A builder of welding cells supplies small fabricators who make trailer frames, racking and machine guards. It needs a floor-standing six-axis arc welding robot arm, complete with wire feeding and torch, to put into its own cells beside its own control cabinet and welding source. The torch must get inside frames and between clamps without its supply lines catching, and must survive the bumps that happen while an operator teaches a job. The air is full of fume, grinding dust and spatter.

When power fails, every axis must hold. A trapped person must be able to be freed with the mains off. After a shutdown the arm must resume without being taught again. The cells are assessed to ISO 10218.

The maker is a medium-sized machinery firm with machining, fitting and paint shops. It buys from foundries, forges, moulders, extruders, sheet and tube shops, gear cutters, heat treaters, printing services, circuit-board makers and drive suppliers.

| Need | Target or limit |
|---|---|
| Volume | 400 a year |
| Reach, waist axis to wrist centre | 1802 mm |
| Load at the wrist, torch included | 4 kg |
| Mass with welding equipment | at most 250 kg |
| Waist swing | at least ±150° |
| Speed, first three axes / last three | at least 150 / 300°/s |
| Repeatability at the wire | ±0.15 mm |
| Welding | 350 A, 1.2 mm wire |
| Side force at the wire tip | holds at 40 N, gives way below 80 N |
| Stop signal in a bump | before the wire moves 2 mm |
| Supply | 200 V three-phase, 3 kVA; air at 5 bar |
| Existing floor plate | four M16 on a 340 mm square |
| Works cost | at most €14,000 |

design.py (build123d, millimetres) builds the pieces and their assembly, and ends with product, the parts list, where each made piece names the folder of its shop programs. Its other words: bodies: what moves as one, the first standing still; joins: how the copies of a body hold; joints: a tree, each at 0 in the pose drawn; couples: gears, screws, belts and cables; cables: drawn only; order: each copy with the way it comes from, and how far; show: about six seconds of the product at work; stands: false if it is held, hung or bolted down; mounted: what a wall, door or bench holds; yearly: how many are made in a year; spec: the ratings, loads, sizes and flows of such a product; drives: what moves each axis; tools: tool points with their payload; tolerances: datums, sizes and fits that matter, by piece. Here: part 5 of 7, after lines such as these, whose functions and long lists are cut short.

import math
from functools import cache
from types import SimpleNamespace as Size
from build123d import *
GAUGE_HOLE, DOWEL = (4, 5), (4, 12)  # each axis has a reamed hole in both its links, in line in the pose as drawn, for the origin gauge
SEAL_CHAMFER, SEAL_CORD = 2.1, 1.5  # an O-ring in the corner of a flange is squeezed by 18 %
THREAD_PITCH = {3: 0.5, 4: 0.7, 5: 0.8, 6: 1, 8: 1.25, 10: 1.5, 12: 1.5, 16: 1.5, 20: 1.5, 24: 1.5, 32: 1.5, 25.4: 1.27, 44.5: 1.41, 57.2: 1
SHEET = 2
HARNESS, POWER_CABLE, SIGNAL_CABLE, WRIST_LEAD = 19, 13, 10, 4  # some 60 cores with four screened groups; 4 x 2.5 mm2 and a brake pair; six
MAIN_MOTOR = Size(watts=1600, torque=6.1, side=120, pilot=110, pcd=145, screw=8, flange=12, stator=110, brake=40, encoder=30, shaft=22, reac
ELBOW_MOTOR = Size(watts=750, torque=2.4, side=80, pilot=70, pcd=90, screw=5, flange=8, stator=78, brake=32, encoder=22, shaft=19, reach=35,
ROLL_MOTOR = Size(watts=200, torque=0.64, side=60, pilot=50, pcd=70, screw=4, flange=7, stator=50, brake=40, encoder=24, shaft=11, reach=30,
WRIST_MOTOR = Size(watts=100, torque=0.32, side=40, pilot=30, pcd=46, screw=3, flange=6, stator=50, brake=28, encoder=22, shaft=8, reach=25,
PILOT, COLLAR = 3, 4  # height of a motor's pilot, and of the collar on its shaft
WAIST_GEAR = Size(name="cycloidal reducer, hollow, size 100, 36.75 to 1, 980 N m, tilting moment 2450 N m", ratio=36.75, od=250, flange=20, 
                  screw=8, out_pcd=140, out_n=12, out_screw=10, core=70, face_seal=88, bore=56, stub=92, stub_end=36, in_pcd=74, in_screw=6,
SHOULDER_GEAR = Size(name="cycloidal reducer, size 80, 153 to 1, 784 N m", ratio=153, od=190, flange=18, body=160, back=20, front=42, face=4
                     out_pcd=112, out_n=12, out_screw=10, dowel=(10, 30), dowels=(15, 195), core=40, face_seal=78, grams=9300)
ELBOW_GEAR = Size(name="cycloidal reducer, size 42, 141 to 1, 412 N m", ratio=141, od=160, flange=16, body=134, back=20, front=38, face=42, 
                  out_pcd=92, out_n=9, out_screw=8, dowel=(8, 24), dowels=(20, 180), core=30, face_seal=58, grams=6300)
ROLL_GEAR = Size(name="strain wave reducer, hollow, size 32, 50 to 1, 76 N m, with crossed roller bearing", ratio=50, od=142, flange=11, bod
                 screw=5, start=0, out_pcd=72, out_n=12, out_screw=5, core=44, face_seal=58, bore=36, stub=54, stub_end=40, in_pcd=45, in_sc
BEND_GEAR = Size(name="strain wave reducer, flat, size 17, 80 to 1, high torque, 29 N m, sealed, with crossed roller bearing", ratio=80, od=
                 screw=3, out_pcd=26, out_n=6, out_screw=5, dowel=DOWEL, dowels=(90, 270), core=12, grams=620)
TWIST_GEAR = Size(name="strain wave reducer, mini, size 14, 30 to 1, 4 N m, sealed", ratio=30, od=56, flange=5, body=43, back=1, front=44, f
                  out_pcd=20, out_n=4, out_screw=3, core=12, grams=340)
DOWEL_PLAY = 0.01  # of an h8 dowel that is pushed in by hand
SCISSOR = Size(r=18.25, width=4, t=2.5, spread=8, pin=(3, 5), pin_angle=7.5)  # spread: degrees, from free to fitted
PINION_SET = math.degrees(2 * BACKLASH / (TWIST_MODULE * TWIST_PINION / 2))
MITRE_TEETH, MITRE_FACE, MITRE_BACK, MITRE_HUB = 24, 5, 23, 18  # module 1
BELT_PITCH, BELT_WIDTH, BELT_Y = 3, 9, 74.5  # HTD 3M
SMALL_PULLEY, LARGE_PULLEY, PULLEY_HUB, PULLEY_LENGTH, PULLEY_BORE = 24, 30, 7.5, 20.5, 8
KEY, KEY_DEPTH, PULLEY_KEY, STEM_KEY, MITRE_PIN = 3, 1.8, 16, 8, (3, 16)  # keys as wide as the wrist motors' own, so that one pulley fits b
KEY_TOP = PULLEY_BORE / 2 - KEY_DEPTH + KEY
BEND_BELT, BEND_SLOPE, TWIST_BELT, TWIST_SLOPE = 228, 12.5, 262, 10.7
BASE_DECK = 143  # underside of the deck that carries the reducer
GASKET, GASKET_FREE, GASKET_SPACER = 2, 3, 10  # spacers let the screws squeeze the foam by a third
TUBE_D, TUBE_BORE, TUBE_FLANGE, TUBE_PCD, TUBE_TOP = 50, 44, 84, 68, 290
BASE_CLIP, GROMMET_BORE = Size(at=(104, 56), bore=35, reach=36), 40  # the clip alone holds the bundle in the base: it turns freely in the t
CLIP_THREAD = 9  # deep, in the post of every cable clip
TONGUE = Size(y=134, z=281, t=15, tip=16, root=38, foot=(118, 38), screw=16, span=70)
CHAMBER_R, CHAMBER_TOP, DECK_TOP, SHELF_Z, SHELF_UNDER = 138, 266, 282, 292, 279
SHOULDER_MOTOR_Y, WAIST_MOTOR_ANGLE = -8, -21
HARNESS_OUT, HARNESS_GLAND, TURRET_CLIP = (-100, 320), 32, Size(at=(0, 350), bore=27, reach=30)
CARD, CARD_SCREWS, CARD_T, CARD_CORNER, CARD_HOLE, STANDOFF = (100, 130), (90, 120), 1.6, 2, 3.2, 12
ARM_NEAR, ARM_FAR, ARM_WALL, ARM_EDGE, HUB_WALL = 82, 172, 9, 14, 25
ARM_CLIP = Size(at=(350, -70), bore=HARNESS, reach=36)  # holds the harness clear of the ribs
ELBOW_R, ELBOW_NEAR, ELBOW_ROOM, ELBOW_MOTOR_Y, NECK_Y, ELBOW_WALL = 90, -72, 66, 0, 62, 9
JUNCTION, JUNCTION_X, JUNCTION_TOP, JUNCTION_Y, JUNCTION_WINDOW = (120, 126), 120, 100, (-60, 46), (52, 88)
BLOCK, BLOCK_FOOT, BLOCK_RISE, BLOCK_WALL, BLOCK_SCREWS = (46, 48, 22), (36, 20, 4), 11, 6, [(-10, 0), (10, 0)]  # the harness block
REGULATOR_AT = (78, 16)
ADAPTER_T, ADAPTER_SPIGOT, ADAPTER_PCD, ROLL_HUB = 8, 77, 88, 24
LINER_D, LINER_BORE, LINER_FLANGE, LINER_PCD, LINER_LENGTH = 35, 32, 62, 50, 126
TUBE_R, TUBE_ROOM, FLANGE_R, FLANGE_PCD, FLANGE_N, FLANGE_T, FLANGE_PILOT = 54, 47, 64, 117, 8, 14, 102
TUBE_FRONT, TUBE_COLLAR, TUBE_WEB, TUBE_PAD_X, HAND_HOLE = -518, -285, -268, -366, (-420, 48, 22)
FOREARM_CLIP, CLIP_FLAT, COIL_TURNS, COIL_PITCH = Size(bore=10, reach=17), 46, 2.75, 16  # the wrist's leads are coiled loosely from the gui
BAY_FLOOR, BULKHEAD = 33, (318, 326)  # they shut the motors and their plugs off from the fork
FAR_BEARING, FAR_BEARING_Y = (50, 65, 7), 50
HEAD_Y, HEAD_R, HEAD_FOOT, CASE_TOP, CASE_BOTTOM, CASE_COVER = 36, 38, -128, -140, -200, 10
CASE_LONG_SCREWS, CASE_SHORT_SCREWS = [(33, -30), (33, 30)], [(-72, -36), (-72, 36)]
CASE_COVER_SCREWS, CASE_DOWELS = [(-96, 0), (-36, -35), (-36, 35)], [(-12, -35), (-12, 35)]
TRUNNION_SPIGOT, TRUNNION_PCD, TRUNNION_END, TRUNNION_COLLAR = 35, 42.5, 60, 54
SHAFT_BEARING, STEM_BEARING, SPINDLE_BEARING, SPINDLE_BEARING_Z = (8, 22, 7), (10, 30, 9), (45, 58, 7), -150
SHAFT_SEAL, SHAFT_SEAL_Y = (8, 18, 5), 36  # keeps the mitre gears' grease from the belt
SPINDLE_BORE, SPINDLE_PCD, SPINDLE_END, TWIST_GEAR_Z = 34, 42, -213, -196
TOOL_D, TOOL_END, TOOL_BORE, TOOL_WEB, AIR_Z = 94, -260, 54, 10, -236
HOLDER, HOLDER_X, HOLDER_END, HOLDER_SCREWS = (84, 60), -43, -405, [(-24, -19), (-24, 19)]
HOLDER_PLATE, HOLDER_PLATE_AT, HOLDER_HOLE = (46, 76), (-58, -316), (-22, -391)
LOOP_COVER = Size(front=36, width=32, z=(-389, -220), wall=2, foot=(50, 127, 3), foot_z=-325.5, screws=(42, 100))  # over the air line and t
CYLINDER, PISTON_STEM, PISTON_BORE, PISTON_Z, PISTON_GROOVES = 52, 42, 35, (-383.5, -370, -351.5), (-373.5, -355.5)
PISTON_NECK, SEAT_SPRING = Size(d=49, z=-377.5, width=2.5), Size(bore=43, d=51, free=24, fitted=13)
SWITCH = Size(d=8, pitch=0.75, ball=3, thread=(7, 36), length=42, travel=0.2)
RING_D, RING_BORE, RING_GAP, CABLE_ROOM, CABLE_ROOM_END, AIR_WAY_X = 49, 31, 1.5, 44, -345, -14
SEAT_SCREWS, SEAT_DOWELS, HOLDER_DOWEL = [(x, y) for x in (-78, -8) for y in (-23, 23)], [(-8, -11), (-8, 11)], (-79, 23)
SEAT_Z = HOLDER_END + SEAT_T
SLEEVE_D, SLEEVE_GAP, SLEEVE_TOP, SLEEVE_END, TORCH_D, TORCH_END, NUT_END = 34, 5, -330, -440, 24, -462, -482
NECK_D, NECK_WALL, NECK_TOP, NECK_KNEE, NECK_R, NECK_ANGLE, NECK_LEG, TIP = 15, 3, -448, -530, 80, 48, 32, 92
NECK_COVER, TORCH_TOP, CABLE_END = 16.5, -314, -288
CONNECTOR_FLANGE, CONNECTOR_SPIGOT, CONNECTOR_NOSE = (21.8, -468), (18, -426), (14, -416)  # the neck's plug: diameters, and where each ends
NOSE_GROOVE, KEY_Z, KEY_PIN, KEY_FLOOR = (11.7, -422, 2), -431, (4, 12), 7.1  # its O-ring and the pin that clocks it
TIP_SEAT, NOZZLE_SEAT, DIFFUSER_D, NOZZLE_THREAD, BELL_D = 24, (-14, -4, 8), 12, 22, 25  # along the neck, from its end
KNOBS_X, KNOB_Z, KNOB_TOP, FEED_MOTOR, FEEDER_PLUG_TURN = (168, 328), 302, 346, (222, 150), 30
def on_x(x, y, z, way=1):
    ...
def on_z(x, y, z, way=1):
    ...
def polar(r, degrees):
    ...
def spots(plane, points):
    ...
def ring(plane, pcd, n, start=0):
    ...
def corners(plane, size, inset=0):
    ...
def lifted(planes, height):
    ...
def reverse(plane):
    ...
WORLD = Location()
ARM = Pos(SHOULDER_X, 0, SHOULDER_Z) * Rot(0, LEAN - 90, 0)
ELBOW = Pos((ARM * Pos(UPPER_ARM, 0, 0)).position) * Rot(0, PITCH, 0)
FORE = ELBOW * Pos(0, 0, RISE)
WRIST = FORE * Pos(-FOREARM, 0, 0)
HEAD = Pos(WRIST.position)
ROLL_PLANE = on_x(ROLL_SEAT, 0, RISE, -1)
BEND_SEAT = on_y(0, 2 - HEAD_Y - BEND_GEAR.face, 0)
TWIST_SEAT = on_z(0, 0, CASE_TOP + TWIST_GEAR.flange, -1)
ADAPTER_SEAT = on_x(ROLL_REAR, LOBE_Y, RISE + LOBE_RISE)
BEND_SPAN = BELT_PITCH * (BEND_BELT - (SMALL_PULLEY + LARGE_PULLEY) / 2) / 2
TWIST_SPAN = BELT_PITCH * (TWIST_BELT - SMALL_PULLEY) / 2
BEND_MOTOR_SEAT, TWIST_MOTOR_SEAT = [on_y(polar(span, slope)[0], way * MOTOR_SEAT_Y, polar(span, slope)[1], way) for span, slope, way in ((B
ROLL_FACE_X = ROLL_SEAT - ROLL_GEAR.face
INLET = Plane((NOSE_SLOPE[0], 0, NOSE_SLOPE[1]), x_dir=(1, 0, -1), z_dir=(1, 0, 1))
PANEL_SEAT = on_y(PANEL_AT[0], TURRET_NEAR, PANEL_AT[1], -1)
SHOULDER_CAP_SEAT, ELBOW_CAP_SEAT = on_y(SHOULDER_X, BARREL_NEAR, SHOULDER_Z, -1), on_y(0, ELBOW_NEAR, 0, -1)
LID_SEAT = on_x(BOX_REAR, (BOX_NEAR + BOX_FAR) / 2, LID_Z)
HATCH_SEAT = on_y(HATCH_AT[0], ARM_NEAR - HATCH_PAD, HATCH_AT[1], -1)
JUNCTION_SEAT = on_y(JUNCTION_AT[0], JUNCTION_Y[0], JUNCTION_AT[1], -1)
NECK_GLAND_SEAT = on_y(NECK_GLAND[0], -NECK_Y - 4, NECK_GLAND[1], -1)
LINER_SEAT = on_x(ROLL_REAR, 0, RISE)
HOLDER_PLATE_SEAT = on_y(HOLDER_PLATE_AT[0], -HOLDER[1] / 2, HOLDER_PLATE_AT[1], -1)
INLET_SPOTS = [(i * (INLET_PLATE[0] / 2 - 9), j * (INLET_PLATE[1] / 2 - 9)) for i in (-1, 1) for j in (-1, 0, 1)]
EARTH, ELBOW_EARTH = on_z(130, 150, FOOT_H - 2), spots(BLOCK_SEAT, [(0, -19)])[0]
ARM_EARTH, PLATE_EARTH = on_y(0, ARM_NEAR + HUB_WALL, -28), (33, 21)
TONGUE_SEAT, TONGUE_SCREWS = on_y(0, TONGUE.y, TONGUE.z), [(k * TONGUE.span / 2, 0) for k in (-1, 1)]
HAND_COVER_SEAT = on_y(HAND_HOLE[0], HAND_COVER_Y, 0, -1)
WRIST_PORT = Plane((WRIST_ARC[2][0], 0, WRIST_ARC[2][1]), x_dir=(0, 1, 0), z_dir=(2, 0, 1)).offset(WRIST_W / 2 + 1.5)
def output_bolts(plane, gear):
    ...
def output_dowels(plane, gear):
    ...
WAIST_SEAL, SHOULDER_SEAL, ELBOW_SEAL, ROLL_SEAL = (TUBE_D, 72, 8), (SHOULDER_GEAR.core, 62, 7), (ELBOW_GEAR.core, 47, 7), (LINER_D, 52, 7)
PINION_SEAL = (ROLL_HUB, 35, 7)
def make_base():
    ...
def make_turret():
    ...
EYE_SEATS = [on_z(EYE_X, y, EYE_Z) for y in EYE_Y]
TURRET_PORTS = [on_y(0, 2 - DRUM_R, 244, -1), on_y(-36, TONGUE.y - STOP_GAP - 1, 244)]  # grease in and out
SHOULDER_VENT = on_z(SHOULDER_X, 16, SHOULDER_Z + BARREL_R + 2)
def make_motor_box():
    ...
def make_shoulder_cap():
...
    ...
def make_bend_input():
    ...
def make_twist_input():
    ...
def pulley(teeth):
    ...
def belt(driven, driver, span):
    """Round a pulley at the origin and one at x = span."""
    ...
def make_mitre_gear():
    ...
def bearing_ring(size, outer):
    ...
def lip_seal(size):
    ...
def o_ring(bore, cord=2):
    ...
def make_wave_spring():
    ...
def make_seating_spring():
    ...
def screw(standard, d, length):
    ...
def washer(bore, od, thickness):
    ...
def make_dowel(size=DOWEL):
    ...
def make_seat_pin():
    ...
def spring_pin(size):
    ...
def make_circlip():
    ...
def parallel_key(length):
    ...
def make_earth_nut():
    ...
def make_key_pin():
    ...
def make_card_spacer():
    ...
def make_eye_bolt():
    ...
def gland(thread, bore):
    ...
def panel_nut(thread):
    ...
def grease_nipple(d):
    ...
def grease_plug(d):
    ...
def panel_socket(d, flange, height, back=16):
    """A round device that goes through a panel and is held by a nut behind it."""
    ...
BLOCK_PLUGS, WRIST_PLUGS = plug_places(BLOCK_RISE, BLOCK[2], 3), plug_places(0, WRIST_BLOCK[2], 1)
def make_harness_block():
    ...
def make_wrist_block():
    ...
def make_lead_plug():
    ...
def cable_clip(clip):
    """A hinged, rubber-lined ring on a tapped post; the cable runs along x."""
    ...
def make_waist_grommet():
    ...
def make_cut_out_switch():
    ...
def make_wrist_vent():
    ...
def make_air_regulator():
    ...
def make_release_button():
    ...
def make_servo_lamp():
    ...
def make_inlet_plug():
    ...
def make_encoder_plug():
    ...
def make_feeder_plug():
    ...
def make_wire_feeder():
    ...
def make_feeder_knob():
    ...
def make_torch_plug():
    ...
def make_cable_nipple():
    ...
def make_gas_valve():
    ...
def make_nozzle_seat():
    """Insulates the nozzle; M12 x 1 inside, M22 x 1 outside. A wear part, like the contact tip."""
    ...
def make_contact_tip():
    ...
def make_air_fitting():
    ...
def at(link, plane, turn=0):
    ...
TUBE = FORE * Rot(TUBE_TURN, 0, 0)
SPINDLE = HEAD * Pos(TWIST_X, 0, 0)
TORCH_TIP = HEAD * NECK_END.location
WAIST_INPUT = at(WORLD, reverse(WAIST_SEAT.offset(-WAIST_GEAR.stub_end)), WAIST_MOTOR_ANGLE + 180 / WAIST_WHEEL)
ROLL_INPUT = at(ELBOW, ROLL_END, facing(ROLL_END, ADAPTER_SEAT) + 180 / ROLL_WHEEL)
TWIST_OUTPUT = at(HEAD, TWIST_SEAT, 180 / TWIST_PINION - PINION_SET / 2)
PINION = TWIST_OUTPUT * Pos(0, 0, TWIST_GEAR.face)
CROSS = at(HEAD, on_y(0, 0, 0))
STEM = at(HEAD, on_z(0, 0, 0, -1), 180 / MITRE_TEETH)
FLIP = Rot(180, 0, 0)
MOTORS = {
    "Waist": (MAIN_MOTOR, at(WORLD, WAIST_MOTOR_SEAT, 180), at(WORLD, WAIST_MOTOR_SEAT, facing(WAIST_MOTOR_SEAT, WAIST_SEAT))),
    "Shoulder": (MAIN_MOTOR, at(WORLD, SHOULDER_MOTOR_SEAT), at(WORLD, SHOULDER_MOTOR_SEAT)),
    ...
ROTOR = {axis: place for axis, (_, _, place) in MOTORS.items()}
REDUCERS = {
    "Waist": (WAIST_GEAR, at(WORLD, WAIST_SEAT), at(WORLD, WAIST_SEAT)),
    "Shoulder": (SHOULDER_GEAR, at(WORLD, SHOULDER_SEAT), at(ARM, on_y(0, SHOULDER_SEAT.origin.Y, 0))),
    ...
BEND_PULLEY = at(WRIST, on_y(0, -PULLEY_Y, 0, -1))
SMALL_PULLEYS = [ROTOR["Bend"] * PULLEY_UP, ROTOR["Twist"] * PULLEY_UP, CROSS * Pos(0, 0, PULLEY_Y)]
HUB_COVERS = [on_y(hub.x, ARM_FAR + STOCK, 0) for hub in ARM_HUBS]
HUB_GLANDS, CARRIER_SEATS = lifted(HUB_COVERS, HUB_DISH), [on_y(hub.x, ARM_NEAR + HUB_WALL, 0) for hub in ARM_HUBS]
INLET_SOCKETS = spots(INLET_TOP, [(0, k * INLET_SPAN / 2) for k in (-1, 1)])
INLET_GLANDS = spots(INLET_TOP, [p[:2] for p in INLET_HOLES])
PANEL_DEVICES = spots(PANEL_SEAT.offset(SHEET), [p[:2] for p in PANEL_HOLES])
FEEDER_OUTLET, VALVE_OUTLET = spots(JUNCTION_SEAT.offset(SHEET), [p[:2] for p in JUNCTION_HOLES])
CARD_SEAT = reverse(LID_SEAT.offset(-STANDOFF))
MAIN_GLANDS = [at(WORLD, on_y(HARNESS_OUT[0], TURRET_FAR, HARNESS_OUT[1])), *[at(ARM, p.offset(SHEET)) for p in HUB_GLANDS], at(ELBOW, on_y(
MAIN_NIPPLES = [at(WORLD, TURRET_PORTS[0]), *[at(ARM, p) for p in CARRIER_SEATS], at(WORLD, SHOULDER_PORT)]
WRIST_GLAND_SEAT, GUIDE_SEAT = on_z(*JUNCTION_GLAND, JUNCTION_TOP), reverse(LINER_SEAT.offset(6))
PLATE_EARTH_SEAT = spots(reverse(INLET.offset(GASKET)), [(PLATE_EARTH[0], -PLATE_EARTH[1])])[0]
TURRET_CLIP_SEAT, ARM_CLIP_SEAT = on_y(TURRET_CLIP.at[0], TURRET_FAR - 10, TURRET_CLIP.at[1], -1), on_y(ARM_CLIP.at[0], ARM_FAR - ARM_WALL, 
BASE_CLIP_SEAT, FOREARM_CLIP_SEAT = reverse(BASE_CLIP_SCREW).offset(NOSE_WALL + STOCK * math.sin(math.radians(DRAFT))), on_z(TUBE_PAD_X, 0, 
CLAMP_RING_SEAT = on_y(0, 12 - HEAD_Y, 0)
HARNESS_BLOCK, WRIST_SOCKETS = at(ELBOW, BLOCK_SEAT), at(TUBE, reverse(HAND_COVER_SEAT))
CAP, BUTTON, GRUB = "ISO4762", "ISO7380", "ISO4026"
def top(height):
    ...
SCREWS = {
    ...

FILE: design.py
    "Twist pinion screw": (CAP, 3, 12, "twist pinion", TWIST_OUTPUT, output_bolts(top(TWIST_SEAT.origin.Z - TWIST_GEAR_Z - 5), TWIST_GEAR)),
    "Case cover screw": (CAP, 4, 12, "head", HEAD, [on_z(x, y, CASE_BOTTOM - CASE_COVER + 4.5, -1) for x, y in CASE_COVER_SCREWS]),
    "Case rear screw": (CAP, 5, 80, "head", HEAD, [on_z(x, y, CASE_BOTTOM - CASE_COVER, -1) for x, y in CASE_LONG_SCREWS]),
    "Case front screw": (CAP, 4, 20, "head", HEAD, [on_z(x, y, HEAD_FOOT - 2) for x, y in CASE_SHORT_SCREWS]),
    "Tool flange screw": (CAP, 4, 16, "tool", SPINDLE, ring(on_z(0, 0, SPINDLE_END - TOOL_WEB, -1), SPINDLE_PCD, 6)),
    "Holder screw": (CAP, 6, 40, "tool", HEAD, [on_z(x, y, HOLDER_BOLT_Z, -1) for x, y in HOLDER_SCREWS]),
    "Holder plate screw": (BUTTON, 3, 6, "tool", HEAD, corners(HOLDER_PLATE_SEAT.offset(1), HOLDER_PLATE, 5)),
    "Loop cover screw": (BUTTON, 3, 8, "tool", HEAD, lifted(LOOP_SCREWS, LOOP_COVER.foot[2])),
    "Sleeve set screw": (GRUB, 4, 8, "tool", SPINDLE, [RING_SET_SCREW.offset(SET_SCREW_TIP - RING_D / 2 + 8)]),
    "Seat screw": (CAP, 4, 12, "tool", HEAD, [on_z(x, y, HOLDER_END + 4.5, -1) for x, y in SEAT_SCREWS]),
}


def screws(name):
    standard, d, length, _, link, planes = SCREWS[name]
    return [screw(standard, d, length).moved(link * p.location) for p in planes]


def motor_part(axis, make):
    motor, place, rotor = MOTORS[axis]
    return (rotor if make is motor_rotor else place) * make(motor)


def reducer_part(axis, make):
    gear, case, output = REDUCERS[axis]
    return (output if make is reducer_output else case) * make(gear)


def case_seal(axis):
    gear, case, _ = REDUCERS[axis]
    return case * Pos(0, 0, 0.8) * o_ring(gear.body + 0.7)


def face_seal(axis):
    gear, _, output = REDUCERS[axis]
    return output * Pos(0, 0, gear.face - 0.8) * o_ring(gear.face_seal)


def carrier_dowels(axis, play=0):
    gear, _, output = REDUCERS[axis]
    d, length = gear.dowel
    return [at(output, p) * make_dowel((d - play, length)) for p in output_dowels(top(gear.face - length / 2), gear)]


def corner_seal(link, plane, d):
    return at(link, plane.offset(-0.6)) * o_ring(d, SEAL_CORD)


def piston_seal(k):
    d, z = piston_grooves()[k]
    return SPINDLE * Pos(0, 0, z + 1) * o_ring(d - 0.2, SEAL_CORD)


def belt_run(way, slope):
    x, z = polar(1, slope)
    return at(WRIST, Plane((0, way * BELT_Y, 0), x_dir=(x, 0, z), z_dir=(0, way, 0)))


if __name__ == "__main__":
    assembly = Compound(children=[
        WORLD * make_base(),  # Base-1
        Pos(0, 0, BASE_DECK) * make_waist_cable_tube(),  # Waist cable tube-1
        corner_seal(WORLD, on_z(0, 0, BASE_DECK, -1), TUBE_D),  # Cable tube O-ring-1
        at(WORLD, INLET.offset((GASKET - GASKET_FREE) / 2)) * make_inlet_gasket(),  # Inlet gasket-1
        *[at(WORLD, p) * washer(5.3, GASKET_SPACER, GASKET) for p in spots(INLET, INLET_SPOTS)],  # Gasket spacer
        at(WORLD, INLET.offset(GASKET)) * make_inlet_plate(),  # Inlet plate-1
        at(WORLD, INLET_SOCKETS[0]) * panel_socket(INLET_SOCKET.d, INLET_SOCKET.flange, 16, INLET_SOCKET.back),  # Inlet socket-1
        at(WORLD, reverse(INLET_SOCKETS[0]).offset(SHEET + 1)) * panel_nut(INLET_SOCKET.d),  # Inlet socket nut-1
        at(WORLD, INLET_SOCKETS[0]) * make_inlet_plug(),  # Inlet plug-1
        at(WORLD, INLET_SOCKETS[1]) * panel_socket(ENCODER_SOCKET.d, ENCODER_SOCKET.flange, 16, ENCODER_SOCKET.back),  # Encoder socket-1
        at(WORLD, reverse(INLET_SOCKETS[1]).offset(SHEET + 1)) * panel_nut(ENCODER_SOCKET.d),  # Encoder socket nut-1
        at(WORLD, INLET_SOCKETS[1]) * make_encoder_plug(),  # Encoder plug-1
        at(WORLD, PLATE_EARTH_SEAT) * washer(4.3, 8, 1),  # Plate earth lug-1
        at(WORLD, PLATE_EARTH_SEAT.offset(1)) * make_earth_nut(),  # Earth nut-1
        *[at(WORLD, p) * make_waist_grommet() for p in (top(BASE_DECK - 8), reverse(top(TUBE_TOP)))],  # Waist grommet
        at(WORLD, BASE_CLIP_SEAT) * cable_clip(BASE_CLIP),  # Base clip-1
        at(WORLD, EARTH) * washer(6.4, 12, 1.6),  # Earth lug-1
        WORLD * make_turret(),  # Turret-1
        at(WORLD, reverse(TONGUE_SEAT.offset(TONGUE.t))) * make_stop_tongue(),  # Stop tongue-1
        Pos(0, 0, CHAMBER_TOP + WAIST_SEAL[2]) * FLIP * lip_seal(WAIST_SEAL),  # Waist seal-1
        reducer_part("Waist", reducer_case),  # Waist reducer case-1
        reducer_part("Waist", reducer_output),  # Waist reducer output-1
        WAIST_INPUT * Pos(0, 0, -WAIST_GEAR.stub_end) * FLIP * hollow_input(WAIST_GEAR),  # Waist reducer input-1
        case_seal("Waist"),  # Waist O-ring-1
        face_seal("Waist"),  # Waist face O-ring-1
        WAIST_INPUT * make_waist_wheel(),  # Waist wheel-1
        ROTOR["Waist"] * make_waist_pinion(),  # Waist pinion-1
        ROTOR["Waist"] * Pos(0, 0, WAIST_PINION_END) * washer(6.6, 30, 3),  # Waist pinion washer-1
        *[motor_part(axis, motor_stator) for axis in ("Waist", "Shoulder")],  # Main motor stator
        *[motor_part(axis, motor_rotor) for axis in ("Waist", "Shoulder")],  # Main motor rotor
        *[motor_part(axis, motor_brake) for axis in ("Waist", "Shoulder")],  # Main motor brake
        *[motor_part(axis, motor_encoder) for axis in ("Waist", "Shoulder")],  # Main motor encoder
        ROTOR["Shoulder"] * Pos(0, 0, PILOT + 1) * lip_seal(SHOULDER_SEAL),  # Shoulder seal-1
        reducer_part("Shoulder", reducer_case),  # Shoulder reducer case-1
        reducer_part("Shoulder", reducer_output),  # Shoulder reducer output-1
        ROTOR["Shoulder"] * input_gear(SHOULDER_GEAR, MAIN_MOTOR, ARM_NEAR - SHOULDER_MOTOR_Y - 2),  # Shoulder reducer input-1
        case_seal("Shoulder"),  # Shoulder O-ring-1
        face_seal("Shoulder"),  # Shoulder face O-ring-1
        at(WORLD, SHOULDER_CAP_SEAT) * make_shoulder_cap(),  # Shoulder cap-1
        WORLD * make_motor_box(),  # Motor box-1
        at(WORLD, LID_SEAT) * make_box_lid(),  # Box lid-1
        *[at(WORLD, p) * make_card_spacer() for p in corners(reverse(LID_SEAT), CARD_SCREWS)],  # Card spacer
        at(WORLD, CARD_SEAT) * make_battery_card(),  # Battery card-1
        at(WORLD, PANEL_SEAT) * make_side_panel(),  # Side panel-1
        at(WORLD, PANEL_DEVICES[0]) * make_release_button(),  # Brake release button-1
        *[at(WORLD, p) * panel_socket(12, 18, 12) for p in PANEL_DEVICES[1:]],  # Signal socket
        *[at(WORLD, reverse(p).offset(SHEET)) * panel_nut(12) for p in PANEL_DEVICES[1:]],  # Signal socket nut
        *[at(link, reverse(p).offset(t)) * panel_nut(16) for link, p, t in ((WORLD, PANEL_DEVICES[0], SHEET), (ELBOW, VALVE_OUTLET, SHEET), (WORLD, INLET_GLANDS[1], SHEET + 1))],  # Panel nut
        *[at(WORLD, p) * make_eye_bolt() for p in EYE_SEATS],  # Eye bolt
        *[place * gland(HARNESS_GLAND, HARNESS) for place in MAIN_GLANDS],  # Harness gland
        *[at(ARM, reverse(p)) * panel_nut(HARNESS_GLAND) for p in HUB_GLANDS],  # Gland nut
        at(WORLD, TURRET_CLIP_SEAT, 90) * cable_clip(TURRET_CLIP),  # Turret clip-1
        *[place * grease_nipple(10) for place in MAIN_NIPPLES],  # Grease nipple
        at(WORLD, TURRET_PORTS[1]) * grease_plug(10),  # Waist grease plug-1
        *[at(link, p) * grease_plug(6) for link, p in ((WORLD, SHOULDER_VENT), (ELBOW, ELBOW_VENT), (ELBOW, ROLL_PORTS[1]), (HEAD, HEAD_PORT))],  # Grease plug
        ARM * make_upper_arm(),  # Upper arm-1
        *carrier_dowels("Shoulder"),  # Shoulder dowel
        *carrier_dowels("Elbow"),  # Elbow dowel
        at(ARM, CARRIER_SEATS[0]) * make_shoulder_clamp_ring(),  # Shoulder clamp ring-1
        at(ARM, CARRIER_SEATS[1]) * make_elbow_clamp_ring(),  # Elbow clamp ring-1
        at(ARM, HUB_COVERS[0]) * make_shoulder_hub_cover(),  # Shoulder hub cover-1
        at(ARM, HUB_COVERS[1]) * make_elbow_hub_cover(),  # Elbow hub cover-1
        at(ARM, HATCH_SEAT) * make_arm_hatch(),  # Arm hatch-1
        at(ARM, ARM_CLIP_SEAT) * cable_clip(ARM_CLIP),  # Arm clip-1
        at(ARM, ARM_EARTH) * washer(5.3, 10, 1),  # Arm earth lug-1
        ELBOW * make_elbow_housing(),  # Elbow housing-1
        ROTOR["Elbow"] * Pos(0, 0, PILOT + 1) * lip_seal(ELBOW_SEAL),  # Elbow seal-1
        reducer_part("Elbow", reducer_case),  # Elbow reducer case-1
        reducer_part("Elbow", reducer_output),  # Elbow reducer output-1
        ROTOR["Elbow"] * input_gear(ELBOW_GEAR, ELBOW_MOTOR, ARM_NEAR - ELBOW_MOTOR_Y - 2),  # Elbow reducer input-1
        case_seal("Elbow"),  # Elbow O-ring-1
        face_seal("Elbow"),  # Elbow face O-ring-1
        motor_part("Elbow", motor_stator),  # Elbow motor stator-1
        motor_part("Elbow", motor_rotor),  # Elbow motor rotor-1
        motor_part("Elbow", motor_brake),  # Elbow motor brake-1
        motor_part("Elbow", motor_encoder),  # Elbow motor encoder-1
        at(ELBOW, ELBOW_CAP_SEAT) * make_elbow_cap(),  # Elbow cap-1
        ELBOW * make_origin_block(),  # Origin block-1
        ELBOW * make_lamp_hood(),  # Lamp hood-1
        at(ELBOW, LAMP_SEAT) * make_servo_lamp(),  # Servo lamp-1
        *[at(link, p) * gland(20, 14) for link, p in ((ELBOW, NECK_GLAND_SEAT), (WORLD, INLET_GLANDS[0]), (ELBOW, WRIST_GLAND_SEAT))],  # Metal gland
        at(WORLD, reverse(INLET_GLANDS[0]).offset(SHEET + 1)) * panel_nut(20),  # Metal gland nut-1
        *[at(link, p) * gland(16, 11) for link, p in ((ELBOW, VALVE_OUTLET), (WORLD, INLET_GLANDS[1]), (SPINDLE, TOOL_GLAND))],  # Small gland
        HARNESS_BLOCK * make_harness_block(),  # Harness block-1
        *[at(block, p) * make_lead_plug() for block, places in ((HARNESS_BLOCK, BLOCK_PLUGS), (WRIST_SOCKETS, WRIST_PLUGS)) for p in places],  # Lead plug
        at(ELBOW, ELBOW_EARTH) * washer(4.3, 8, 1),  # Elbow earth lug-1
        at(ELBOW, JUNCTION_SEAT) * make_junction_plate(),  # Junction plate-1
        at(ELBOW, FEEDER_OUTLET) * panel_socket(FEEDER_SOCKET.d, FEEDER_SOCKET.flange, 16),  # Feeder socket-1
        at(ELBOW, reverse(FEEDER_OUTLET).offset(SHEET)) * panel_nut(FEEDER_SOCKET.d),  # Feeder socket nut-1
        at(ELBOW, FEEDER_OUTLET, FEEDER_PLUG_TURN) * make_feeder_plug(),  # Feeder plug-1
        *[at(link, p) * grease_nipple(6) for link, p in ((ELBOW, ROLL_PORTS[0]), (HEAD, MITRE_PORT), (HEAD, MESH_PORT))],  # Small grease nipple
        reducer_part("Roll", reducer_case),  # Roll reducer case-1
        reducer_part("Roll", reducer_output),  # Roll reducer output-1
        ROLL_INPUT * Pos(0, 0, -ROLL_GEAR.stub_end) * FLIP * hollow_input(ROLL_GEAR),  # Roll reducer input-1
        case_seal("Roll"),  # Roll O-ring-1
        face_seal("Roll"),  # Roll face O-ring-1
        at(ELBOW, ROLL_PLANE) * make_roll_ring(),  # Roll ring-1
        ROLL_INPUT * make_roll_wheel(),  # Roll wheel-1
        ROTOR["Roll"] * make_roll_pinion(),  # Roll pinion-1
        ROTOR["Roll"] * Pos(0, 0, ROLL_PINION_END) * washer(4.5, 16, 2),  # Roll pinion washer-1
        at(ELBOW, ADAPTER_SEAT) * make_motor_adapter(),  # Motor adapter-1
        corner_seal(ELBOW, ADAPTER_SEAT, ADAPTER_SPIGOT),  # Adapter O-ring-1
        at(ELBOW, reverse(ADAPTER_SEAT.offset(PINION_SEAL[2] - 5))) * lip_seal(PINION_SEAL),  # Roll pinion seal-1
        motor_part("Roll", motor_stator),  # Roll motor stator-1
        motor_part("Roll", motor_rotor),  # Roll motor rotor-1
        motor_part("Roll", motor_brake),  # Roll motor brake-1
        motor_part("Roll", motor_encoder),  # Roll motor encoder-1
        at(ELBOW, reverse(LINER_SEAT)) * make_roll_liner(),  # Roll liner-1
        corner_seal(ELBOW, LINER_SEAT, LINER_D),  # Liner O-ring-1
        at(ELBOW, GUIDE_SEAT) * make_cable_guide(),  # Cable guide-1
        ELBOW * Pos(*REGULATOR_AT, JUNCTION_TOP) * make_air_regulator(),  # Air regulator-1
        ELBOW * make_feeder_bracket(),  # Feeder bracket-1
        ELBOW * make_wire_feeder(),  # Wire feeder-1
        *[ELBOW * Pos(x, 0, KNOB_Z) * make_feeder_knob() for x in KNOBS_X],  # Feeder knob
        ELBOW * make_torch_plug(),  # Torch cable plug-1
        ELBOW * make_gas_valve(),  # Gas valve-1
        TUBE * make_forearm_tube(),  # Forearm tube-1
        at(FORE, on_x(ROLL_FACE_X - ROLL_SEAL[2] - 2, 0, 0)) * lip_seal(ROLL_SEAL),  # Roll seal-1
        at(TUBE, HAND_COVER_SEAT) * make_hand_hole_cover(),  # Hand hole cover-1
        at(TUBE, FOREARM_CLIP_SEAT, 90) * cable_clip(FOREARM_CLIP),  # Forearm clip-1
        WRIST_SOCKETS * make_wrist_block(),  # Wrist block-1
        at(TUBE, on_x(TUBE_FRONT - DOWEL[1] / 2, FLANGE_PCD / 2, 0)) * make_dowel(),  # Wrist dowel-1
        WRIST * make_wrist_body(),  # Wrist body-1
        at(WRIST, on_x(BULKHEAD[1], 0, 0)) * make_cable_sleeve(),  # Cable sleeve-1
        at(WRIST, WRIST_PORT) * make_wrist_vent(),  # Wrist vent-1
        WRIST * make_bend_belt_cover(),  # Bend belt cover-1
        WRIST * make_twist_belt_cover(),  # Twist belt cover-1
        *[at(WRIST, seat) * make_motor_plate() for seat in (BEND_MOTOR_SEAT, TWIST_MOTOR_SEAT)],  # Motor plate
        *[motor_part(axis, motor_stator) for axis in ("Bend", "Twist")],  # Wrist motor stator
        *[motor_part(axis, motor_rotor) for axis in ("Bend", "Twist")],  # Wrist motor rotor
        *[motor_part(axis, motor_brake) for axis in ("Bend", "Twist")],  # Wrist motor brake
        *[motor_part(axis, motor_encoder) for axis in ("Bend", "Twist")],  # Wrist motor encoder
        *[place * pulley(SMALL_PULLEY) for place in SMALL_PULLEYS],  # Small pulley
        BEND_PULLEY * pulley(LARGE_PULLEY),  # Bend pulley-1
        belt_run(-1, BEND_SLOPE) * belt(LARGE_PULLEY, SMALL_PULLEY, BEND_SPAN),  # Bend belt-1
        belt_run(1, TWIST_SLOPE) * belt(SMALL_PULLEY, SMALL_PULLEY, TWIST_SPAN),  # Twist belt-1
        reducer_part("Bend", reducer_case),  # Bend reducer case-1
        reducer_part("Bend", reducer_output),  # Bend reducer output-1
        at(WRIST, BEND_SEAT) * make_bend_input(),  # Bend reducer input-1
        HEAD * make_head(),  # Head-1
        *carrier_dowels("Bend", DOWEL_PLAY),  # Bend dowel
        at(HEAD, CLAMP_RING_SEAT) * make_bend_clamp_ring(),  # Bend clamp ring-1
        CROSS * make_trunnion(),  # Trunnion-1
        *[place * bearing_ring(FAR_BEARING, True) for place in (CROSS * Pos(0, 0, FAR_BEARING_Y), SPINDLE * Pos(0, 0, CASE_BOTTOM - FAR_BEARING[2]))],  # Bearing 6810 outer ring
        *[place * bearing_ring(FAR_BEARING, False) for place in (CROSS * Pos(0, 0, FAR_BEARING_Y), SPINDLE * Pos(0, 0, CASE_BOTTOM - FAR_BEARING[2]))],  # Bearing 6810 inner ring
        CROSS * make_cross_shaft(),  # Cross shaft-1
        CROSS * Pos(0, 0, SHAFT_SEAL_Y) * FLIP * lip_seal(SHAFT_SEAL),  # Cross shaft seal-1
        *[CROSS * Pos(0, 0, z) * bearing_ring(SHAFT_BEARING, True) for z in (MITRE_BACK, TRUNNION_END - SHAFT_BEARING[2])],  # Bearing 608 outer ring

        *[CROSS * Pos(0, 0, z) * bearing_ring(SHAFT_BEARING, False) for z in (MITRE_BACK, TRUNNION_END - SHAFT_BEARING[2])],  # Bearing 608 inner ring
        CROSS * Pos(0, 0, TRUNNION_END) * washer(8.1, 12, PULLEY_Y - TRUNNION_END),  # Pulley shim-1
        *[place * make_mitre_gear() for place in (CROSS, STEM)],  # Mitre gear
        *[at(place, on_x(0, 0, MITRE_PIN_Z)) * spring_pin(MITRE_PIN) for place in (CROSS, STEM)],  # Mitre pin
        at(CROSS, key_seat(PULLEY_KEY_Z)) * parallel_key(PULLEY_KEY),  # Pulley key-1
        at(STEM, key_seat(STEM_KEY_Z)) * parallel_key(STEM_KEY),  # Stem key-1
        STEM * make_stem_shaft(),  # Stem shaft-1
        STEM * Pos(0, 0, MITRE_BACK) * bearing_ring(STEM_BEARING, True),  # Bearing 6200 outer ring-1
        STEM * Pos(0, 0, MITRE_BACK) * bearing_ring(STEM_BEARING, False),  # Bearing 6200 inner ring-1
        reducer_part("Twist", reducer_case),  # Twist reducer case-1
        reducer_part("Twist", reducer_output),  # Twist reducer output-1
        STEM * Pos(0, 0, -TWIST_SEAT.origin.Z) * make_twist_input(),  # Twist reducer input-1
        PINION * make_twist_pinion(),  # Twist pinion-1
        PINION * Rot(0, 0, PINION_SET) * make_twist_pinion_half(),  # Twist pinion half-1
        at(PINION, top(SCISSOR_Z), SCISSOR_START) * make_scissor_spring(),  # Scissor spring-1
        *[at(PINION * Rot(0, 0, k * PINION_SET), p.offset(-k * SCISSOR.pin[1] / 2)) * spring_pin(SCISSOR.pin) for k, p in enumerate(SCISSOR_PINS)],  # Scissor pin
        PINION * Pos(0, 0, CIRCLIP_Z) * make_circlip(),  # Pinion circlip-1
        HEAD * make_twist_case(),  # Twist case-1
        HEAD * make_twist_cover(),  # Twist cover-1
        at(HEAD, COVER_PORT) * grease_plug(10),  # Twist grease plug-1
        *[HEAD * Pos(x, y, z - 6) * make_dowel() for z in (CASE_TOP, CASE_BOTTOM) for x, y in CASE_DOWELS],  # Dowel
        SPINDLE * Pos(*TOOL_DOWEL, SPINDLE_END - 6) * make_dowel(),  # Tool dowel-1
        SPINDLE * Pos(0, 0, WAVE_SPRING_Z) * make_wave_spring(),  # Wave spring-1
        SPINDLE * make_twist_spindle(),  # Twist spindle-1
        SPINDLE * make_cable_bush(),  # Cable bush-1
        SPINDLE * Pos(0, 0, SPINDLE_BEARING_Z - SPINDLE_BEARING[2]) * bearing_ring(SPINDLE_BEARING, True),  # Bearing 6809 outer ring-1
        SPINDLE * Pos(0, 0, SPINDLE_BEARING_Z - SPINDLE_BEARING[2]) * bearing_ring(SPINDLE_BEARING, False),  # Bearing 6809 inner ring-1
        SPINDLE * make_tool_flange(),  # Tool flange-1
        HEAD * make_torch_holder(),  # Torch holder-1
        at(HEAD, HOLDER_PLATE_SEAT) * make_holder_plate(),  # Holder plate-1
        HEAD * make_loop_cover(),  # Loop cover-1
        at(HEAD, HOLDER_PORT) * make_air_fitting(),  # Air fitting-1
        at(HEAD, AIR_WAY) * grease_plug(12),  # Air way plug-1
        at(HEAD, AIR_CROSSING) * grease_plug(6),  # Air crossing plug-1
        *[HEAD * Pos(x, y, z - DOWEL[1] / 2) * make_dowel() for x, y, z in [(*HOLDER_DOWEL, TOOL_END), *[(*p, SEAT_Z) for p in SEAT_DOWELS]]],  # Holder dowel
        at(HEAD, SWITCH_TIP) * make_cut_out_switch(),  # Cut-out switch-1
        at(HEAD, SWITCH_PORT) * panel_nut(SWITCH.d),  # Switch nut-1
        SPINDLE * Pos(0, 0, PISTON_Z[1]) * make_seating_spring(),  # Seating spring-1
        SPINDLE * make_cut_out_piston(),  # Cut-out piston-1
        piston_seal(0),  # Piston O-ring-1
        piston_seal(1),  # Piston stem O-ring-1
        SPINDLE * make_cut_out_ring(),  # Cut-out ring-1
        *[at(SPINDLE, p) * make_seat_pin() for p in spots(top(SEAT_PIN_Z), SEAT_SPOTS)],  # Seat pin
        HEAD * make_cut_out_seat(),  # Cut-out seat-1
        SPINDLE * make_torch_sleeve(),  # Torch sleeve-1
        SPINDLE * make_torch_body(),  # Torch body-1
        at(SPINDLE, KEY_SEAT) * make_key_pin(),  # Key pin-1
        SPINDLE * Pos(0, 0, TORCH_TOP) * make_cable_nipple(),  # Cable nipple-1
        SPINDLE * make_neck_connector(),  # Neck connector-1
        SPINDLE * Pos(0, 0, NOSE_GROOVE[1] + NOSE_GROOVE[2] / 2) * o_ring(NOSE_GROOVE[0] - 0.2, SEAL_CORD),  # Neck O-ring-1
        HEAD * along_neck(CONNECTOR_FLANGE[1], -NOZZLE_SEAT[0], NECK_COVER, NECK_D),  # Neck cover-1
        SPINDLE * make_hand_nut(),  # Hand nut-1
        SPINDLE * make_hand_nut_cover(),  # Hand nut cover-1
        HEAD * make_torch_neck(),  # Torch neck-1
        TORCH_TIP * make_gas_diffuser(),  # Gas diffuser-1
        TORCH_TIP * Pos(0, 0, TIP_SEAT) * make_contact_tip(),  # Contact tip-1
        TORCH_TIP * make_nozzle_seat(),  # Nozzle seat-1
        TORCH_TIP * make_gas_nozzle(),  # Gas nozzle-1
        *screws("Cable tube screw"),  # Cable tube screw
        *screws("Waist carrier bolt"),  # Waist carrier bolt
        *screws("Inlet screw"),  # Inlet screw
        *screws("Earth screw"),  # Earth screw
        *screws("Plate earth screw"),  # Plate earth screw
        *screws("Base clip screw"),  # Base clip screw
        *screws("Turret stop screw"),  # Turret stop screw
        *screws("Turret clip screw"),  # Turret clip screw
        *screws("Waist case bolt"),  # Waist case bolt
        *screws("Waist wheel screw"),  # Waist wheel screw
        *screws("Waist pinion screw"),  # Waist pinion screw
        *screws("Waist motor screw"),  # Waist motor screw
        *screws("Shoulder case bolt"),  # Shoulder case bolt
        *screws("Shoulder input screw"),  # Shoulder input screw
        *screws("Shoulder motor screw"),  # Shoulder motor screw
        *screws("Shoulder cap screw"),  # Shoulder cap screw
        *screws("Panel screw"),  # Panel screw
        *screws("Motor box screw"),  # Motor box screw
        *screws("Lid screw"),  # Lid screw
        *screws("Spacer screw"),  # Spacer screw
        *screws("Card screw"),  # Card screw
        *screws("Shoulder carrier bolt"),  # Shoulder carrier bolt
        *screws("Elbow carrier bolt"),  # Elbow carrier bolt
        *screws("Hub cover screw"),  # Hub cover screw
        *screws("Hatch screw"),  # Hatch screw
        *screws("Arm earth screw"),  # Arm earth screw
        *screws("Arm clip screw"),  # Arm clip screw
        *screws("Elbow case bolt"),  # Elbow case bolt
        *screws("Elbow input screw"),  # Elbow input screw
        *screws("Elbow motor screw"),  # Elbow motor screw
        *screws("Elbow cap screw"),  # Elbow cap screw
        *screws("Junction screw"),  # Junction screw
        *screws("Harness block screw"),  # Harness block screw
        *screws("Elbow earth screw"),  # Elbow earth screw
        *screws("Origin block screw"),  # Origin block screw
        *screws("Roll case screw"),  # Roll case screw
        *screws("Roll wheel screw"),  # Roll wheel screw
        *screws("Roll pinion screw"),  # Roll pinion screw
        *screws("Roll motor screw"),  # Roll motor screw
        *screws("Adapter screw"),  # Adapter screw
        *screws("Liner screw"),  # Liner screw
        *screws("Guide screw"),  # Guide screw
        *screws("Hood screw"),  # Hood screw
        *screws("Bracket screw"),  # Bracket screw
        *screws("Feeder screw"),  # Feeder screw
        *screws("Roll output screw"),  # Roll output screw
        *screws("Wrist screw"),  # Wrist screw
        *screws("Hand hole screw"),  # Hand hole screw
        *screws("Wrist block screw"),  # Wrist block screw
        *screws("Forearm clip screw"),  # Forearm clip screw
        *screws("Blanking screw"),  # Blanking screw
        *screws("Bend case screw"),  # Bend case screw
        *screws("Bend motor screw"),  # Bend motor screw
        *screws("Twist motor screw"),  # Twist motor screw
        *screws("Bend plate screw"),  # Bend plate screw
        *screws("Twist plate screw"),  # Twist plate screw
        *screws("Bend cover screw"),  # Bend cover screw
        *screws("Twist cover screw"),  # Twist cover screw
        *screws("Bend motor set screw"),  # Bend motor set screw
        *screws("Bend pulley set screw"),  # Bend pulley set screw
        *screws("Twist motor set screw"),  # Twist motor set screw
        *screws("Twist pulley set screw"),  # Twist pulley set screw
        *screws("Stem keeper screw"),  # Stem keeper screw
        *screws("Bend output screw"),  # Bend output screw
        *screws("Trunnion screw"),  # Trunnion screw
        *screws("Twist reducer screw"),  # Twist reducer screw
        *screws("Twist pinion screw"),  # Twist pinion screw
        *screws("Case cover screw"),  # Case cover screw
        *screws("Case rear screw"),  # Case rear screw
        *screws("Case front screw"),  # Case front screw
        *screws("Tool flange screw"),  # Tool flange screw
        *screws("Holder screw"),  # Holder screw
        *screws("Holder plate screw"),  # Holder plate screw
        *screws("Loop cover screw"),  # Loop cover screw
        *screws("Sleeve set screw"),  # Sleeve set screw
        *screws("Seat screw"),  # Seat screw
    ])


# ================================================================ the product
def point(link, *p):
    return [round(v, 3) for v in (link * Pos(*p)).position]


def way(link, *v):
    return [round(c, 5) for c in (link * Pos(*v)).position - link.position]


def each(name, first=1, last=None):
    last = last or (len(SCREWS[name][5]) if name in SCREWS else first)
    return [f"{name}-{k}" for k in range(first, last + 1)]


def one(names):
    """Copies from a list of names; a name without a number is the first copy."""
    return [n if n[-1].isdigit() and n[-2] == "-" else f"{n}-1" for n in names.split(", ")]


def made(material, finish, **more):
    return {"material": material, "finish": finish, **more}


def bought(name, finish, material=None, grams=None, threads=None, **more):
    return {"bought": name, "finish": finish, **{k: v for k, v in (("material", material), ("grams", grams), ("threads", threads)) if v}, **more}


def thread(d, plane, z0, z1, male=False, pitch=None):
    return {"male": male, "d": d, "pitch": pitch or THREAD_PITCH.get(d, 1.5), "from": list(plane.offset(z0).origin), "to": list(plane.offset(z1).origin)}


def motor_pieces(name, motor):
    unit = f"AC servo motor {motor.watts} W, 200 V, {motor.torque} N m, with key, shaft seal, 24 V spring brake and absolute encoder" + ", on flying leads" * (motor is not MAIN_MOTOR)
    flange = None if motor.end else [thread(motor.screw, p, 0, -motor.flange) for p in ring(Plane.XY, motor.pcd, 4, 45)]
    end = [thread(motor.end, Plane.XY, motor.reach, motor.reach - 3 * motor.end)] if motor.end else None
    return {f"{name} motor stator": bought(unit, "dark grey paint", "aluminium and electrical steel", round(0.55 * motor.grams), flange),
            f"{name} motor rotor": bought(unit, "bright steel", "steel", round(0.22 * motor.grams), end),
            f"{name} motor brake": bought(unit, "grey paint", "steel", round(0.19 * motor.grams)),
            f"{name} motor encoder": bought(unit, "black plastic", "PBT-GF30", round(0.04 * motor.grams))}


def reducer_pieces(axis):
    gear, input_threads = REDUCERS[axis][0], None
    share = (gear.out / gear.od) ** 2  # of the mass, in the output
    if hasattr(gear, "stub"):
        input_threads = [thread(gear.in_screw, p, 0, 1.8 * gear.in_screw) for p in ring(top(-gear.stub_end), gear.in_pcd, 6)]
    output = [thread(gear.out_screw, p, 0, -2.5 * gear.out_screw) for p in output_bolts(top(gear.face), gear)]
    return {f"{axis} reducer case": bought(gear.name, "blackened steel", "alloy steel", round((0.96 - share) * gear.grams)),
            f"{axis} reducer output": bought(gear.name, "ground steel", "alloy steel", round(share * gear.grams), output),
            f"{axis} reducer input": bought(gear.name, "bright steel", "alloy steel", round(0.04 * gear.grams), input_threads)}


def bearing_pieces(number, size, grams):
    name = f"BEARING {number}" if size == STEM_BEARING else f"{'deep groove' if size == SHAFT_BEARING else 'thin section'} ball bearing {number}-2RS, {size[0]} x {size[1]} x {size[2]}"
    return {f"Bearing {number} {side} ring": bought(name, "ground steel", "bearing steel", round(share * grams)) for side, share in (("outer", 0.6), ("inner", 0.4))}


def seal_piece(size, rubber="NBR"):
    return bought("rotary shaft seal {} x {} x {}, type A, {}".format(*size, rubber.lower()), "black rubber", f"rubber {rubber}")


def o_ring_piece(bore, cord=2, material="rubber NBR"):
    return bought(f"ORING {bore:g}x{cord:g}", "black rubber", material)


def gland_piece(d, finish="black plastic", material="PA6", kind="cable gland"):
    return bought(f"{kind} M{d} x 1.5", finish, material, threads=[thread(d, Plane.XY, 0, -9, True)])


def nut_piece(d, shell=None):
    return bought(f"jam nut for a shell {shell} socket" if shell else f"panel nut M{d} x 1.5", "nickel", "brass", threads=[thread(d, Plane.XY, 0, 4)])


def socket_piece(name, d, grams, back=16, plugged=True, finish="nickel"):
    return bought(name, finish, "brass", grams, [thread(d, Plane.XY, 0, -back, True)] + [thread(d, Plane.XY, 3, 16, True)] * plugged)


def plug_piece(d, pitch=None):
    size = f"M{d} x {pitch:g}" if pitch else f"M{d}"
    return bought(f"socket plug {size}, coated with thread sealant", "zinc steel", "steel", threads=[thread(d, Plane.XY, 0, -6, True, pitch)])


def clip_piece(clip):
    return bought(f"hinged, rubber-lined cable clip, {clip.bore} bore, on an M6 post", "black plastic", "PA6-GF30", threads=[thread(6, Plane.XY, 0, CLIP_THREAD)])


def block_piece(name, depth):
    return bought(name, "#d8d4c4 plastic", "PA6 V0", threads=[thread(4, p, 0, depth) for p in spots(Plane.XY, BLOCK_SCREWS)])


def pulley_piece(teeth):
    return bought(f"timing pulley HTD 3M, {teeth} teeth, 9 mm belt, bore 8 with keyway", "aluminium", "aluminium 6061", threads=[thread(4, on_x(0, 0, PULLEY_HUB / 2), KEY_TOP + 0.2, 9)])


RED, GREY, IRON, CAST, BAR, STEEL = "#cc3836 paint", "#39393c paint", "cast iron", "aluminium A356", "aluminium 6061-T6", "steel DC01"
GEAR_STEEL, TOUGH, HARD_PLATE, BRASS = "case-hardening steel 16MnCr5", "alloy steel 42CrMo4", "wear steel 450 HB", "brass C360"
INSULATOR = "phenolic laminate"  # its glass-cloth grade, for 150 C
POWER_POLES, ENCODER_POLES = "shell 36, 500 V, 7 poles of 46 A and 28 of 13 A", "shell 28, 250 V, 37 poles of 13 A"
FEEDER_POLES, LEAD_POLES = "shell 16, 250 V, 10 poles of 7.5 A", "6 poles at 4.2 pitch, 600 V, 13 A"
PIECES = {
    "Base": made(IRON, GREY), "Turret": made(IRON, GREY), "Motor box": made(CAST, GREY), "Shoulder cap": made(CAST, GREY),
    "Upper arm": made(CAST, RED), "Elbow housing": made(CAST, RED), "Elbow cap": made(CAST, RED), "Lamp hood": made(CAST, RED), "Origin block": made(BAR, RED),
    "Forearm tube": made(CAST, RED), "Wrist body": made(CAST, RED), "Bend belt cover": made(CAST, RED), "Twist belt cover": made(CAST, RED),
    "Head": made(CAST, RED), "Twist case": made(BAR, RED), "Twist cover": made(BAR, RED), "Roll ring": made(BAR, RED), "Motor adapter": made(BAR, "aluminium"),
    "Waist cable tube": made("steel C45", "blackened steel"), "Roll liner": made("steel C45", "blackened steel"), "Trunnion": made("steel C45", "blackened steel"),
    "Waist wheel": made(TOUGH, "bright steel"), "Waist pinion": made(GEAR_STEEL, "ground steel"), "Roll wheel": made(TOUGH, "bright steel"), "Roll pinion": made(GEAR_STEEL, "ground steel"),
    "Twist pinion": made(TOUGH, "bright steel"), "Twist pinion half": made(TOUGH, "bright steel"), "Twist spindle": made(TOUGH, "bright steel"), "Cross shaft": made(TOUGH, "bright steel"), "Stem shaft": made(TOUGH, "bright steel"),
    "Inlet plate": made(STEEL, GREY), "Inlet gasket": made("foam", "black rubber"), "Box lid": made(STEEL, GREY), "Side panel": made(STEEL, "#3a3a3d paint"),
    "Shoulder hub cover": made(STEEL, RED), "Elbow hub cover": made(STEEL, RED), "Arm hatch": made(STEEL, RED), "Junction plate": made(STEEL, RED),
    "Motor plate": made("mild steel S235", "zinc steel"), "Feeder bracket": made("mild steel S235", "black paint"), "Holder plate": made(STEEL, GREY), "Battery card": made("FR4", "green"),
    "Cable bush": made("acetal (POM)", "black plastic"), "Cable guide": made("PA12", "black plastic"), "Hand hole cover": made(STEEL, GREY), "Bend clamp ring": made("spring steel", "bright steel"),
    "Shoulder clamp ring": made(HARD_PLATE, "blackened steel"), "Elbow clamp ring": made(HARD_PLATE, "blackened steel"), "Stop tongue": made("mild steel S235", GREY),
    "Cable sleeve": made(BAR, "aluminium"), "Scissor spring": made("spring steel", "bright steel"),
    "Cut-out piston": made(BAR, "dark grey anodised aluminium"), "Cut-out ring": made("steel C45", "blackened steel"), "Cut-out seat": made(HARD_PLATE, RED),
    "Tool flange": made(BAR, "black paint"), "Torch holder": made(BAR, RED), "Loop cover": made(BAR, RED), "Torch sleeve": made(INSULATOR, "#c8424e plastic"),
    "Torch body": made(BRASS, "brass", threads=[thread(TORCH_D, Plane.XY, TORCH_END, SLEEVE_END - 5, True), thread(CABLE_THREAD[0], top(TORCH_TOP), 0, -CABLE_THREAD[1])]),
    "Hand nut": made(BRASS, "brass", threads=[thread(TORCH_D, Plane.XY, SLEEVE_END - 2, NUT_THREAD)]), "Hand nut cover": made(INSULATOR, "#c8424e plastic"),
    "Torch neck": made("copper", "copper"), "Neck connector": made(BRASS, "brass"),
    "Gas diffuser": made(BRASS, "brass", threads=[thread(DIFFUSER_D, Plane.XY, 0, NOZZLE_SEAT[2], True, 1)]),
    "Gas nozzle": made("copper", "nickel", threads=[thread(NOZZLE_THREAD, Plane.XY, NOZZLE_SEAT[1], NOZZLE_SEAT[2] + 1.5, pitch=1)]),
}
PIECES = {name: {"folder": name.lower().replace(" ", "_").replace("-", "_"), **piece} for name, piece in PIECES.items()} | {
    **motor_pieces("Main", MAIN_MOTOR), **motor_pieces("Elbow", ELBOW_MOTOR), **motor_pieces("Roll", ROLL_MOTOR), **motor_pieces("Wrist", WRIST_MOTOR),
    **reducer_pieces("Waist"), **reducer_pieces("Shoulder"), **reducer_pieces("Elbow"), **reducer_pieces("Roll"), **reducer_pieces("Bend"), **reducer_pieces("Twist"),
    **bearing_pieces(6810, FAR_BEARING, 52), **bearing_pieces(6809, SPINDLE_BEARING, 40), **bearing_pieces(608, SHAFT_BEARING, 12), **bearing_pieces(6200, STEM_BEARING, 32),
    "Waist seal": seal_piece(WAIST_SEAL), "Shoulder seal": seal_piece(SHOULDER_SEAL), "Elbow seal": seal_piece(ELBOW_SEAL), "Roll seal": seal_piece(ROLL_SEAL), "Roll pinion seal": seal_piece(PINION_SEAL),
    "Cross shaft seal": seal_piece(SHAFT_SEAL, "FKM"),
    **{f"{axis} O-ring": o_ring_piece(REDUCERS[axis][0].body + 0.7) for axis in ("Waist", "Shoulder", "Elbow", "Roll")},
    **{f"{axis} face O-ring": o_ring_piece(REDUCERS[axis][0].face_seal) for axis in ("Waist", "Shoulder", "Elbow", "Roll")},
    "Cable tube O-ring": o_ring_piece(TUBE_D, SEAL_CORD), "Liner O-ring": o_ring_piece(LINER_D, SEAL_CORD), "Adapter O-ring": o_ring_piece(ADAPTER_SPIGOT, SEAL_CORD),
    "Neck O-ring": o_ring_piece(NOSE_GROOVE[0] - 0.2, SEAL_CORD, "rubber FKM"),
    **{name: o_ring_piece(d - 0.2, SEAL_CORD) for name, (d, _) in zip(("Piston O-ring", "Piston stem O-ring"), piston_grooves())},
    "Wave spring": bought("wave spring washer for a 45 shaft, 49 x 45.2 x 0.8, 4 high when free, 300 N", "bright steel", "spring steel", flexible=True),
    "Seating spring": bought(f"crest-to-crest wave spring, {SEAT_SPRING.d} x {SEAT_SPRING.bore}, {SEAT_SPRING.free} high when free, 150 N at {SEAT_SPRING.fitted}, solid at 5", "bright steel", "stainless steel", 18),
    "Scissor pin": bought("spring pin 3 x 5, ISO 8752", "blackened steel", "spring steel"), "Pinion circlip": bought("shaft circlip DIN 471 30 x 1.5, groove 28.6 x 1.6", "blackened steel", "spring steel"),
    "Small pulley": pulley_piece(SMALL_PULLEY), "Bend pulley": pulley_piece(LARGE_PULLEY),
    **{f"{axis} belt": bought(f"timing belt HTD 3M, 9 wide, endless, {teeth * BELT_PITCH} long, {teeth} teeth", "black rubber", "rubber", 15, flexible=True) for axis, teeth in (("Bend", BEND_BELT), ("Twist", TWIST_BELT))},
    "Mitre gear": bought("mitre gear, module 1, 24 teeth, bore 8, cross drilled 3, hardened teeth", "blackened steel", "steel C45"),
    "Mitre pin": bought("spring pin 3 x 16, ISO 8752", "blackened steel", "spring steel"), "Seat pin": bought("hardened locating pin with a ball end, 4 x 12", "ground steel", "bearing steel"),
    **{name: bought(f"parallel key DIN 6885 A, 3 x 3 x {length}", "bright steel", "steel C45") for name, length in (("Pulley key", PULLEY_KEY), ("Stem key", STEM_KEY))},
    "Waist pinion washer": bought("shaft end washer 6.6 x 30 x 3", "blackened steel", "steel"), "Roll pinion washer": bought("shaft end washer 4.5 x 16 x 2", "blackened steel", "steel"),
    "Pulley shim": bought("shim ring DIN 988 8 x 12 x 0.5", "bright steel", "steel"), "Earth lug": bought("ring terminal M6, 6 mm2", "tin", "copper"), "Dowel": {"bought": "ISO2338 4x12"},
    "Elbow earth lug": bought("ring terminal M4, 1.5 mm2", "tin", "copper"), "Arm earth lug": bought("ring terminal M5, 1.5 mm2", "tin", "copper"),
    "Plate earth lug": bought("ring terminal M4, 2.5 mm2", "tin", "copper"), "Earth nut": {"bought": "ISO4032 M4"},
    **{f"{name} dowel": {"bought": "ISO2338 4x12"} for name in ("Wrist", "Tool", "Holder")},
    "Bend dowel": bought("dowel pin {} h8 x {}, steel, ISO 2338".format(*BEND_GEAR.dowel), "ground steel", "steel"),
    **{f"{axis} dowel": bought("hardened dowel pin {} m6 x {}, steel, ISO 8734".format(*REDUCERS[axis][0].dowel), "ground steel", "bearing steel") for axis in ("Shoulder", "Elbow")},
    "Key pin": bought("grooved pin 4 x 12, half-length grooves, ISO 8745", "bright steel", "steel"), "Gasket spacer": bought("spacer ring 5.3 x 10 x 2", "zinc steel", "steel"),
    "Card spacer": bought("hexagon standoff M3 x 12, tapped through", "nickel", "brass", threads=[thread(3, Plane.XY, 0, STANDOFF)]),
    "Eye bolt": bought("eye bolt DIN580 M10, 230 kg, steel C15E, zinc-plated", "zinc steel", "forged steel C15E", 93, [thread(10, Plane.XY, 0, -17, True)]),
    "Harness gland": gland_piece(HARNESS_GLAND, kind="split cable gland"), "Metal gland": gland_piece(20, "nickel", "brass", "split cable gland"), "Small gland": gland_piece(16),
    "Metal gland nut": nut_piece(20), "Gland nut": nut_piece(HARNESS_GLAND), "Panel nut": nut_piece(16), "Signal socket nut": nut_piece(12),
    "Inlet socket nut": nut_piece(INLET_SOCKET.d, 36), "Encoder socket nut": nut_piece(ENCODER_SOCKET.d, 28), "Feeder socket nut": nut_piece(FEEDER_SOCKET.d, 16),
    "Base clip": clip_piece(BASE_CLIP), "Turret clip": clip_piece(TURRET_CLIP), "Arm clip": clip_piece(ARM_CLIP), "Forearm clip": clip_piece(FOREARM_CLIP),
    "Waist grommet": bought(f"open grommet for a {TUBE_BORE} bore, {GROMMET_BORE} clear", "black plastic", "PE"),
    "Wrist vent": bought("pressure equalising vent with membrane, M12 x 1.5, IP67", "black plastic", "PA6", threads=[thread(12, Plane.XY, 0, -9, True)]),
    "Grease nipple": bought("cone-head lubricator, M10 x 1", "zinc steel", "steel", threads=[thread(10, Plane.XY, 0, -5.5, True, 1)]),
    "Small grease nipple": bought("cone-head lubricator, M6", "zinc steel", "steel", threads=[thread(6, Plane.XY, 0, -5.5, True)]),
    "Waist grease plug": plug_piece(10, 1), "Twist grease plug": plug_piece(10, 1), "Grease plug": plug_piece(6), "Air way plug": plug_piece(12, 1.5), "Air crossing plug": plug_piece(6),
    "Inlet socket": socket_piece(f"keyed circular panel socket, {POWER_POLES}", INLET_SOCKET.d, 190, INLET_SOCKET.back),
    "Encoder socket": socket_piece(f"keyed circular panel socket, {ENCODER_POLES}", ENCODER_SOCKET.d, 130, ENCODER_SOCKET.back),
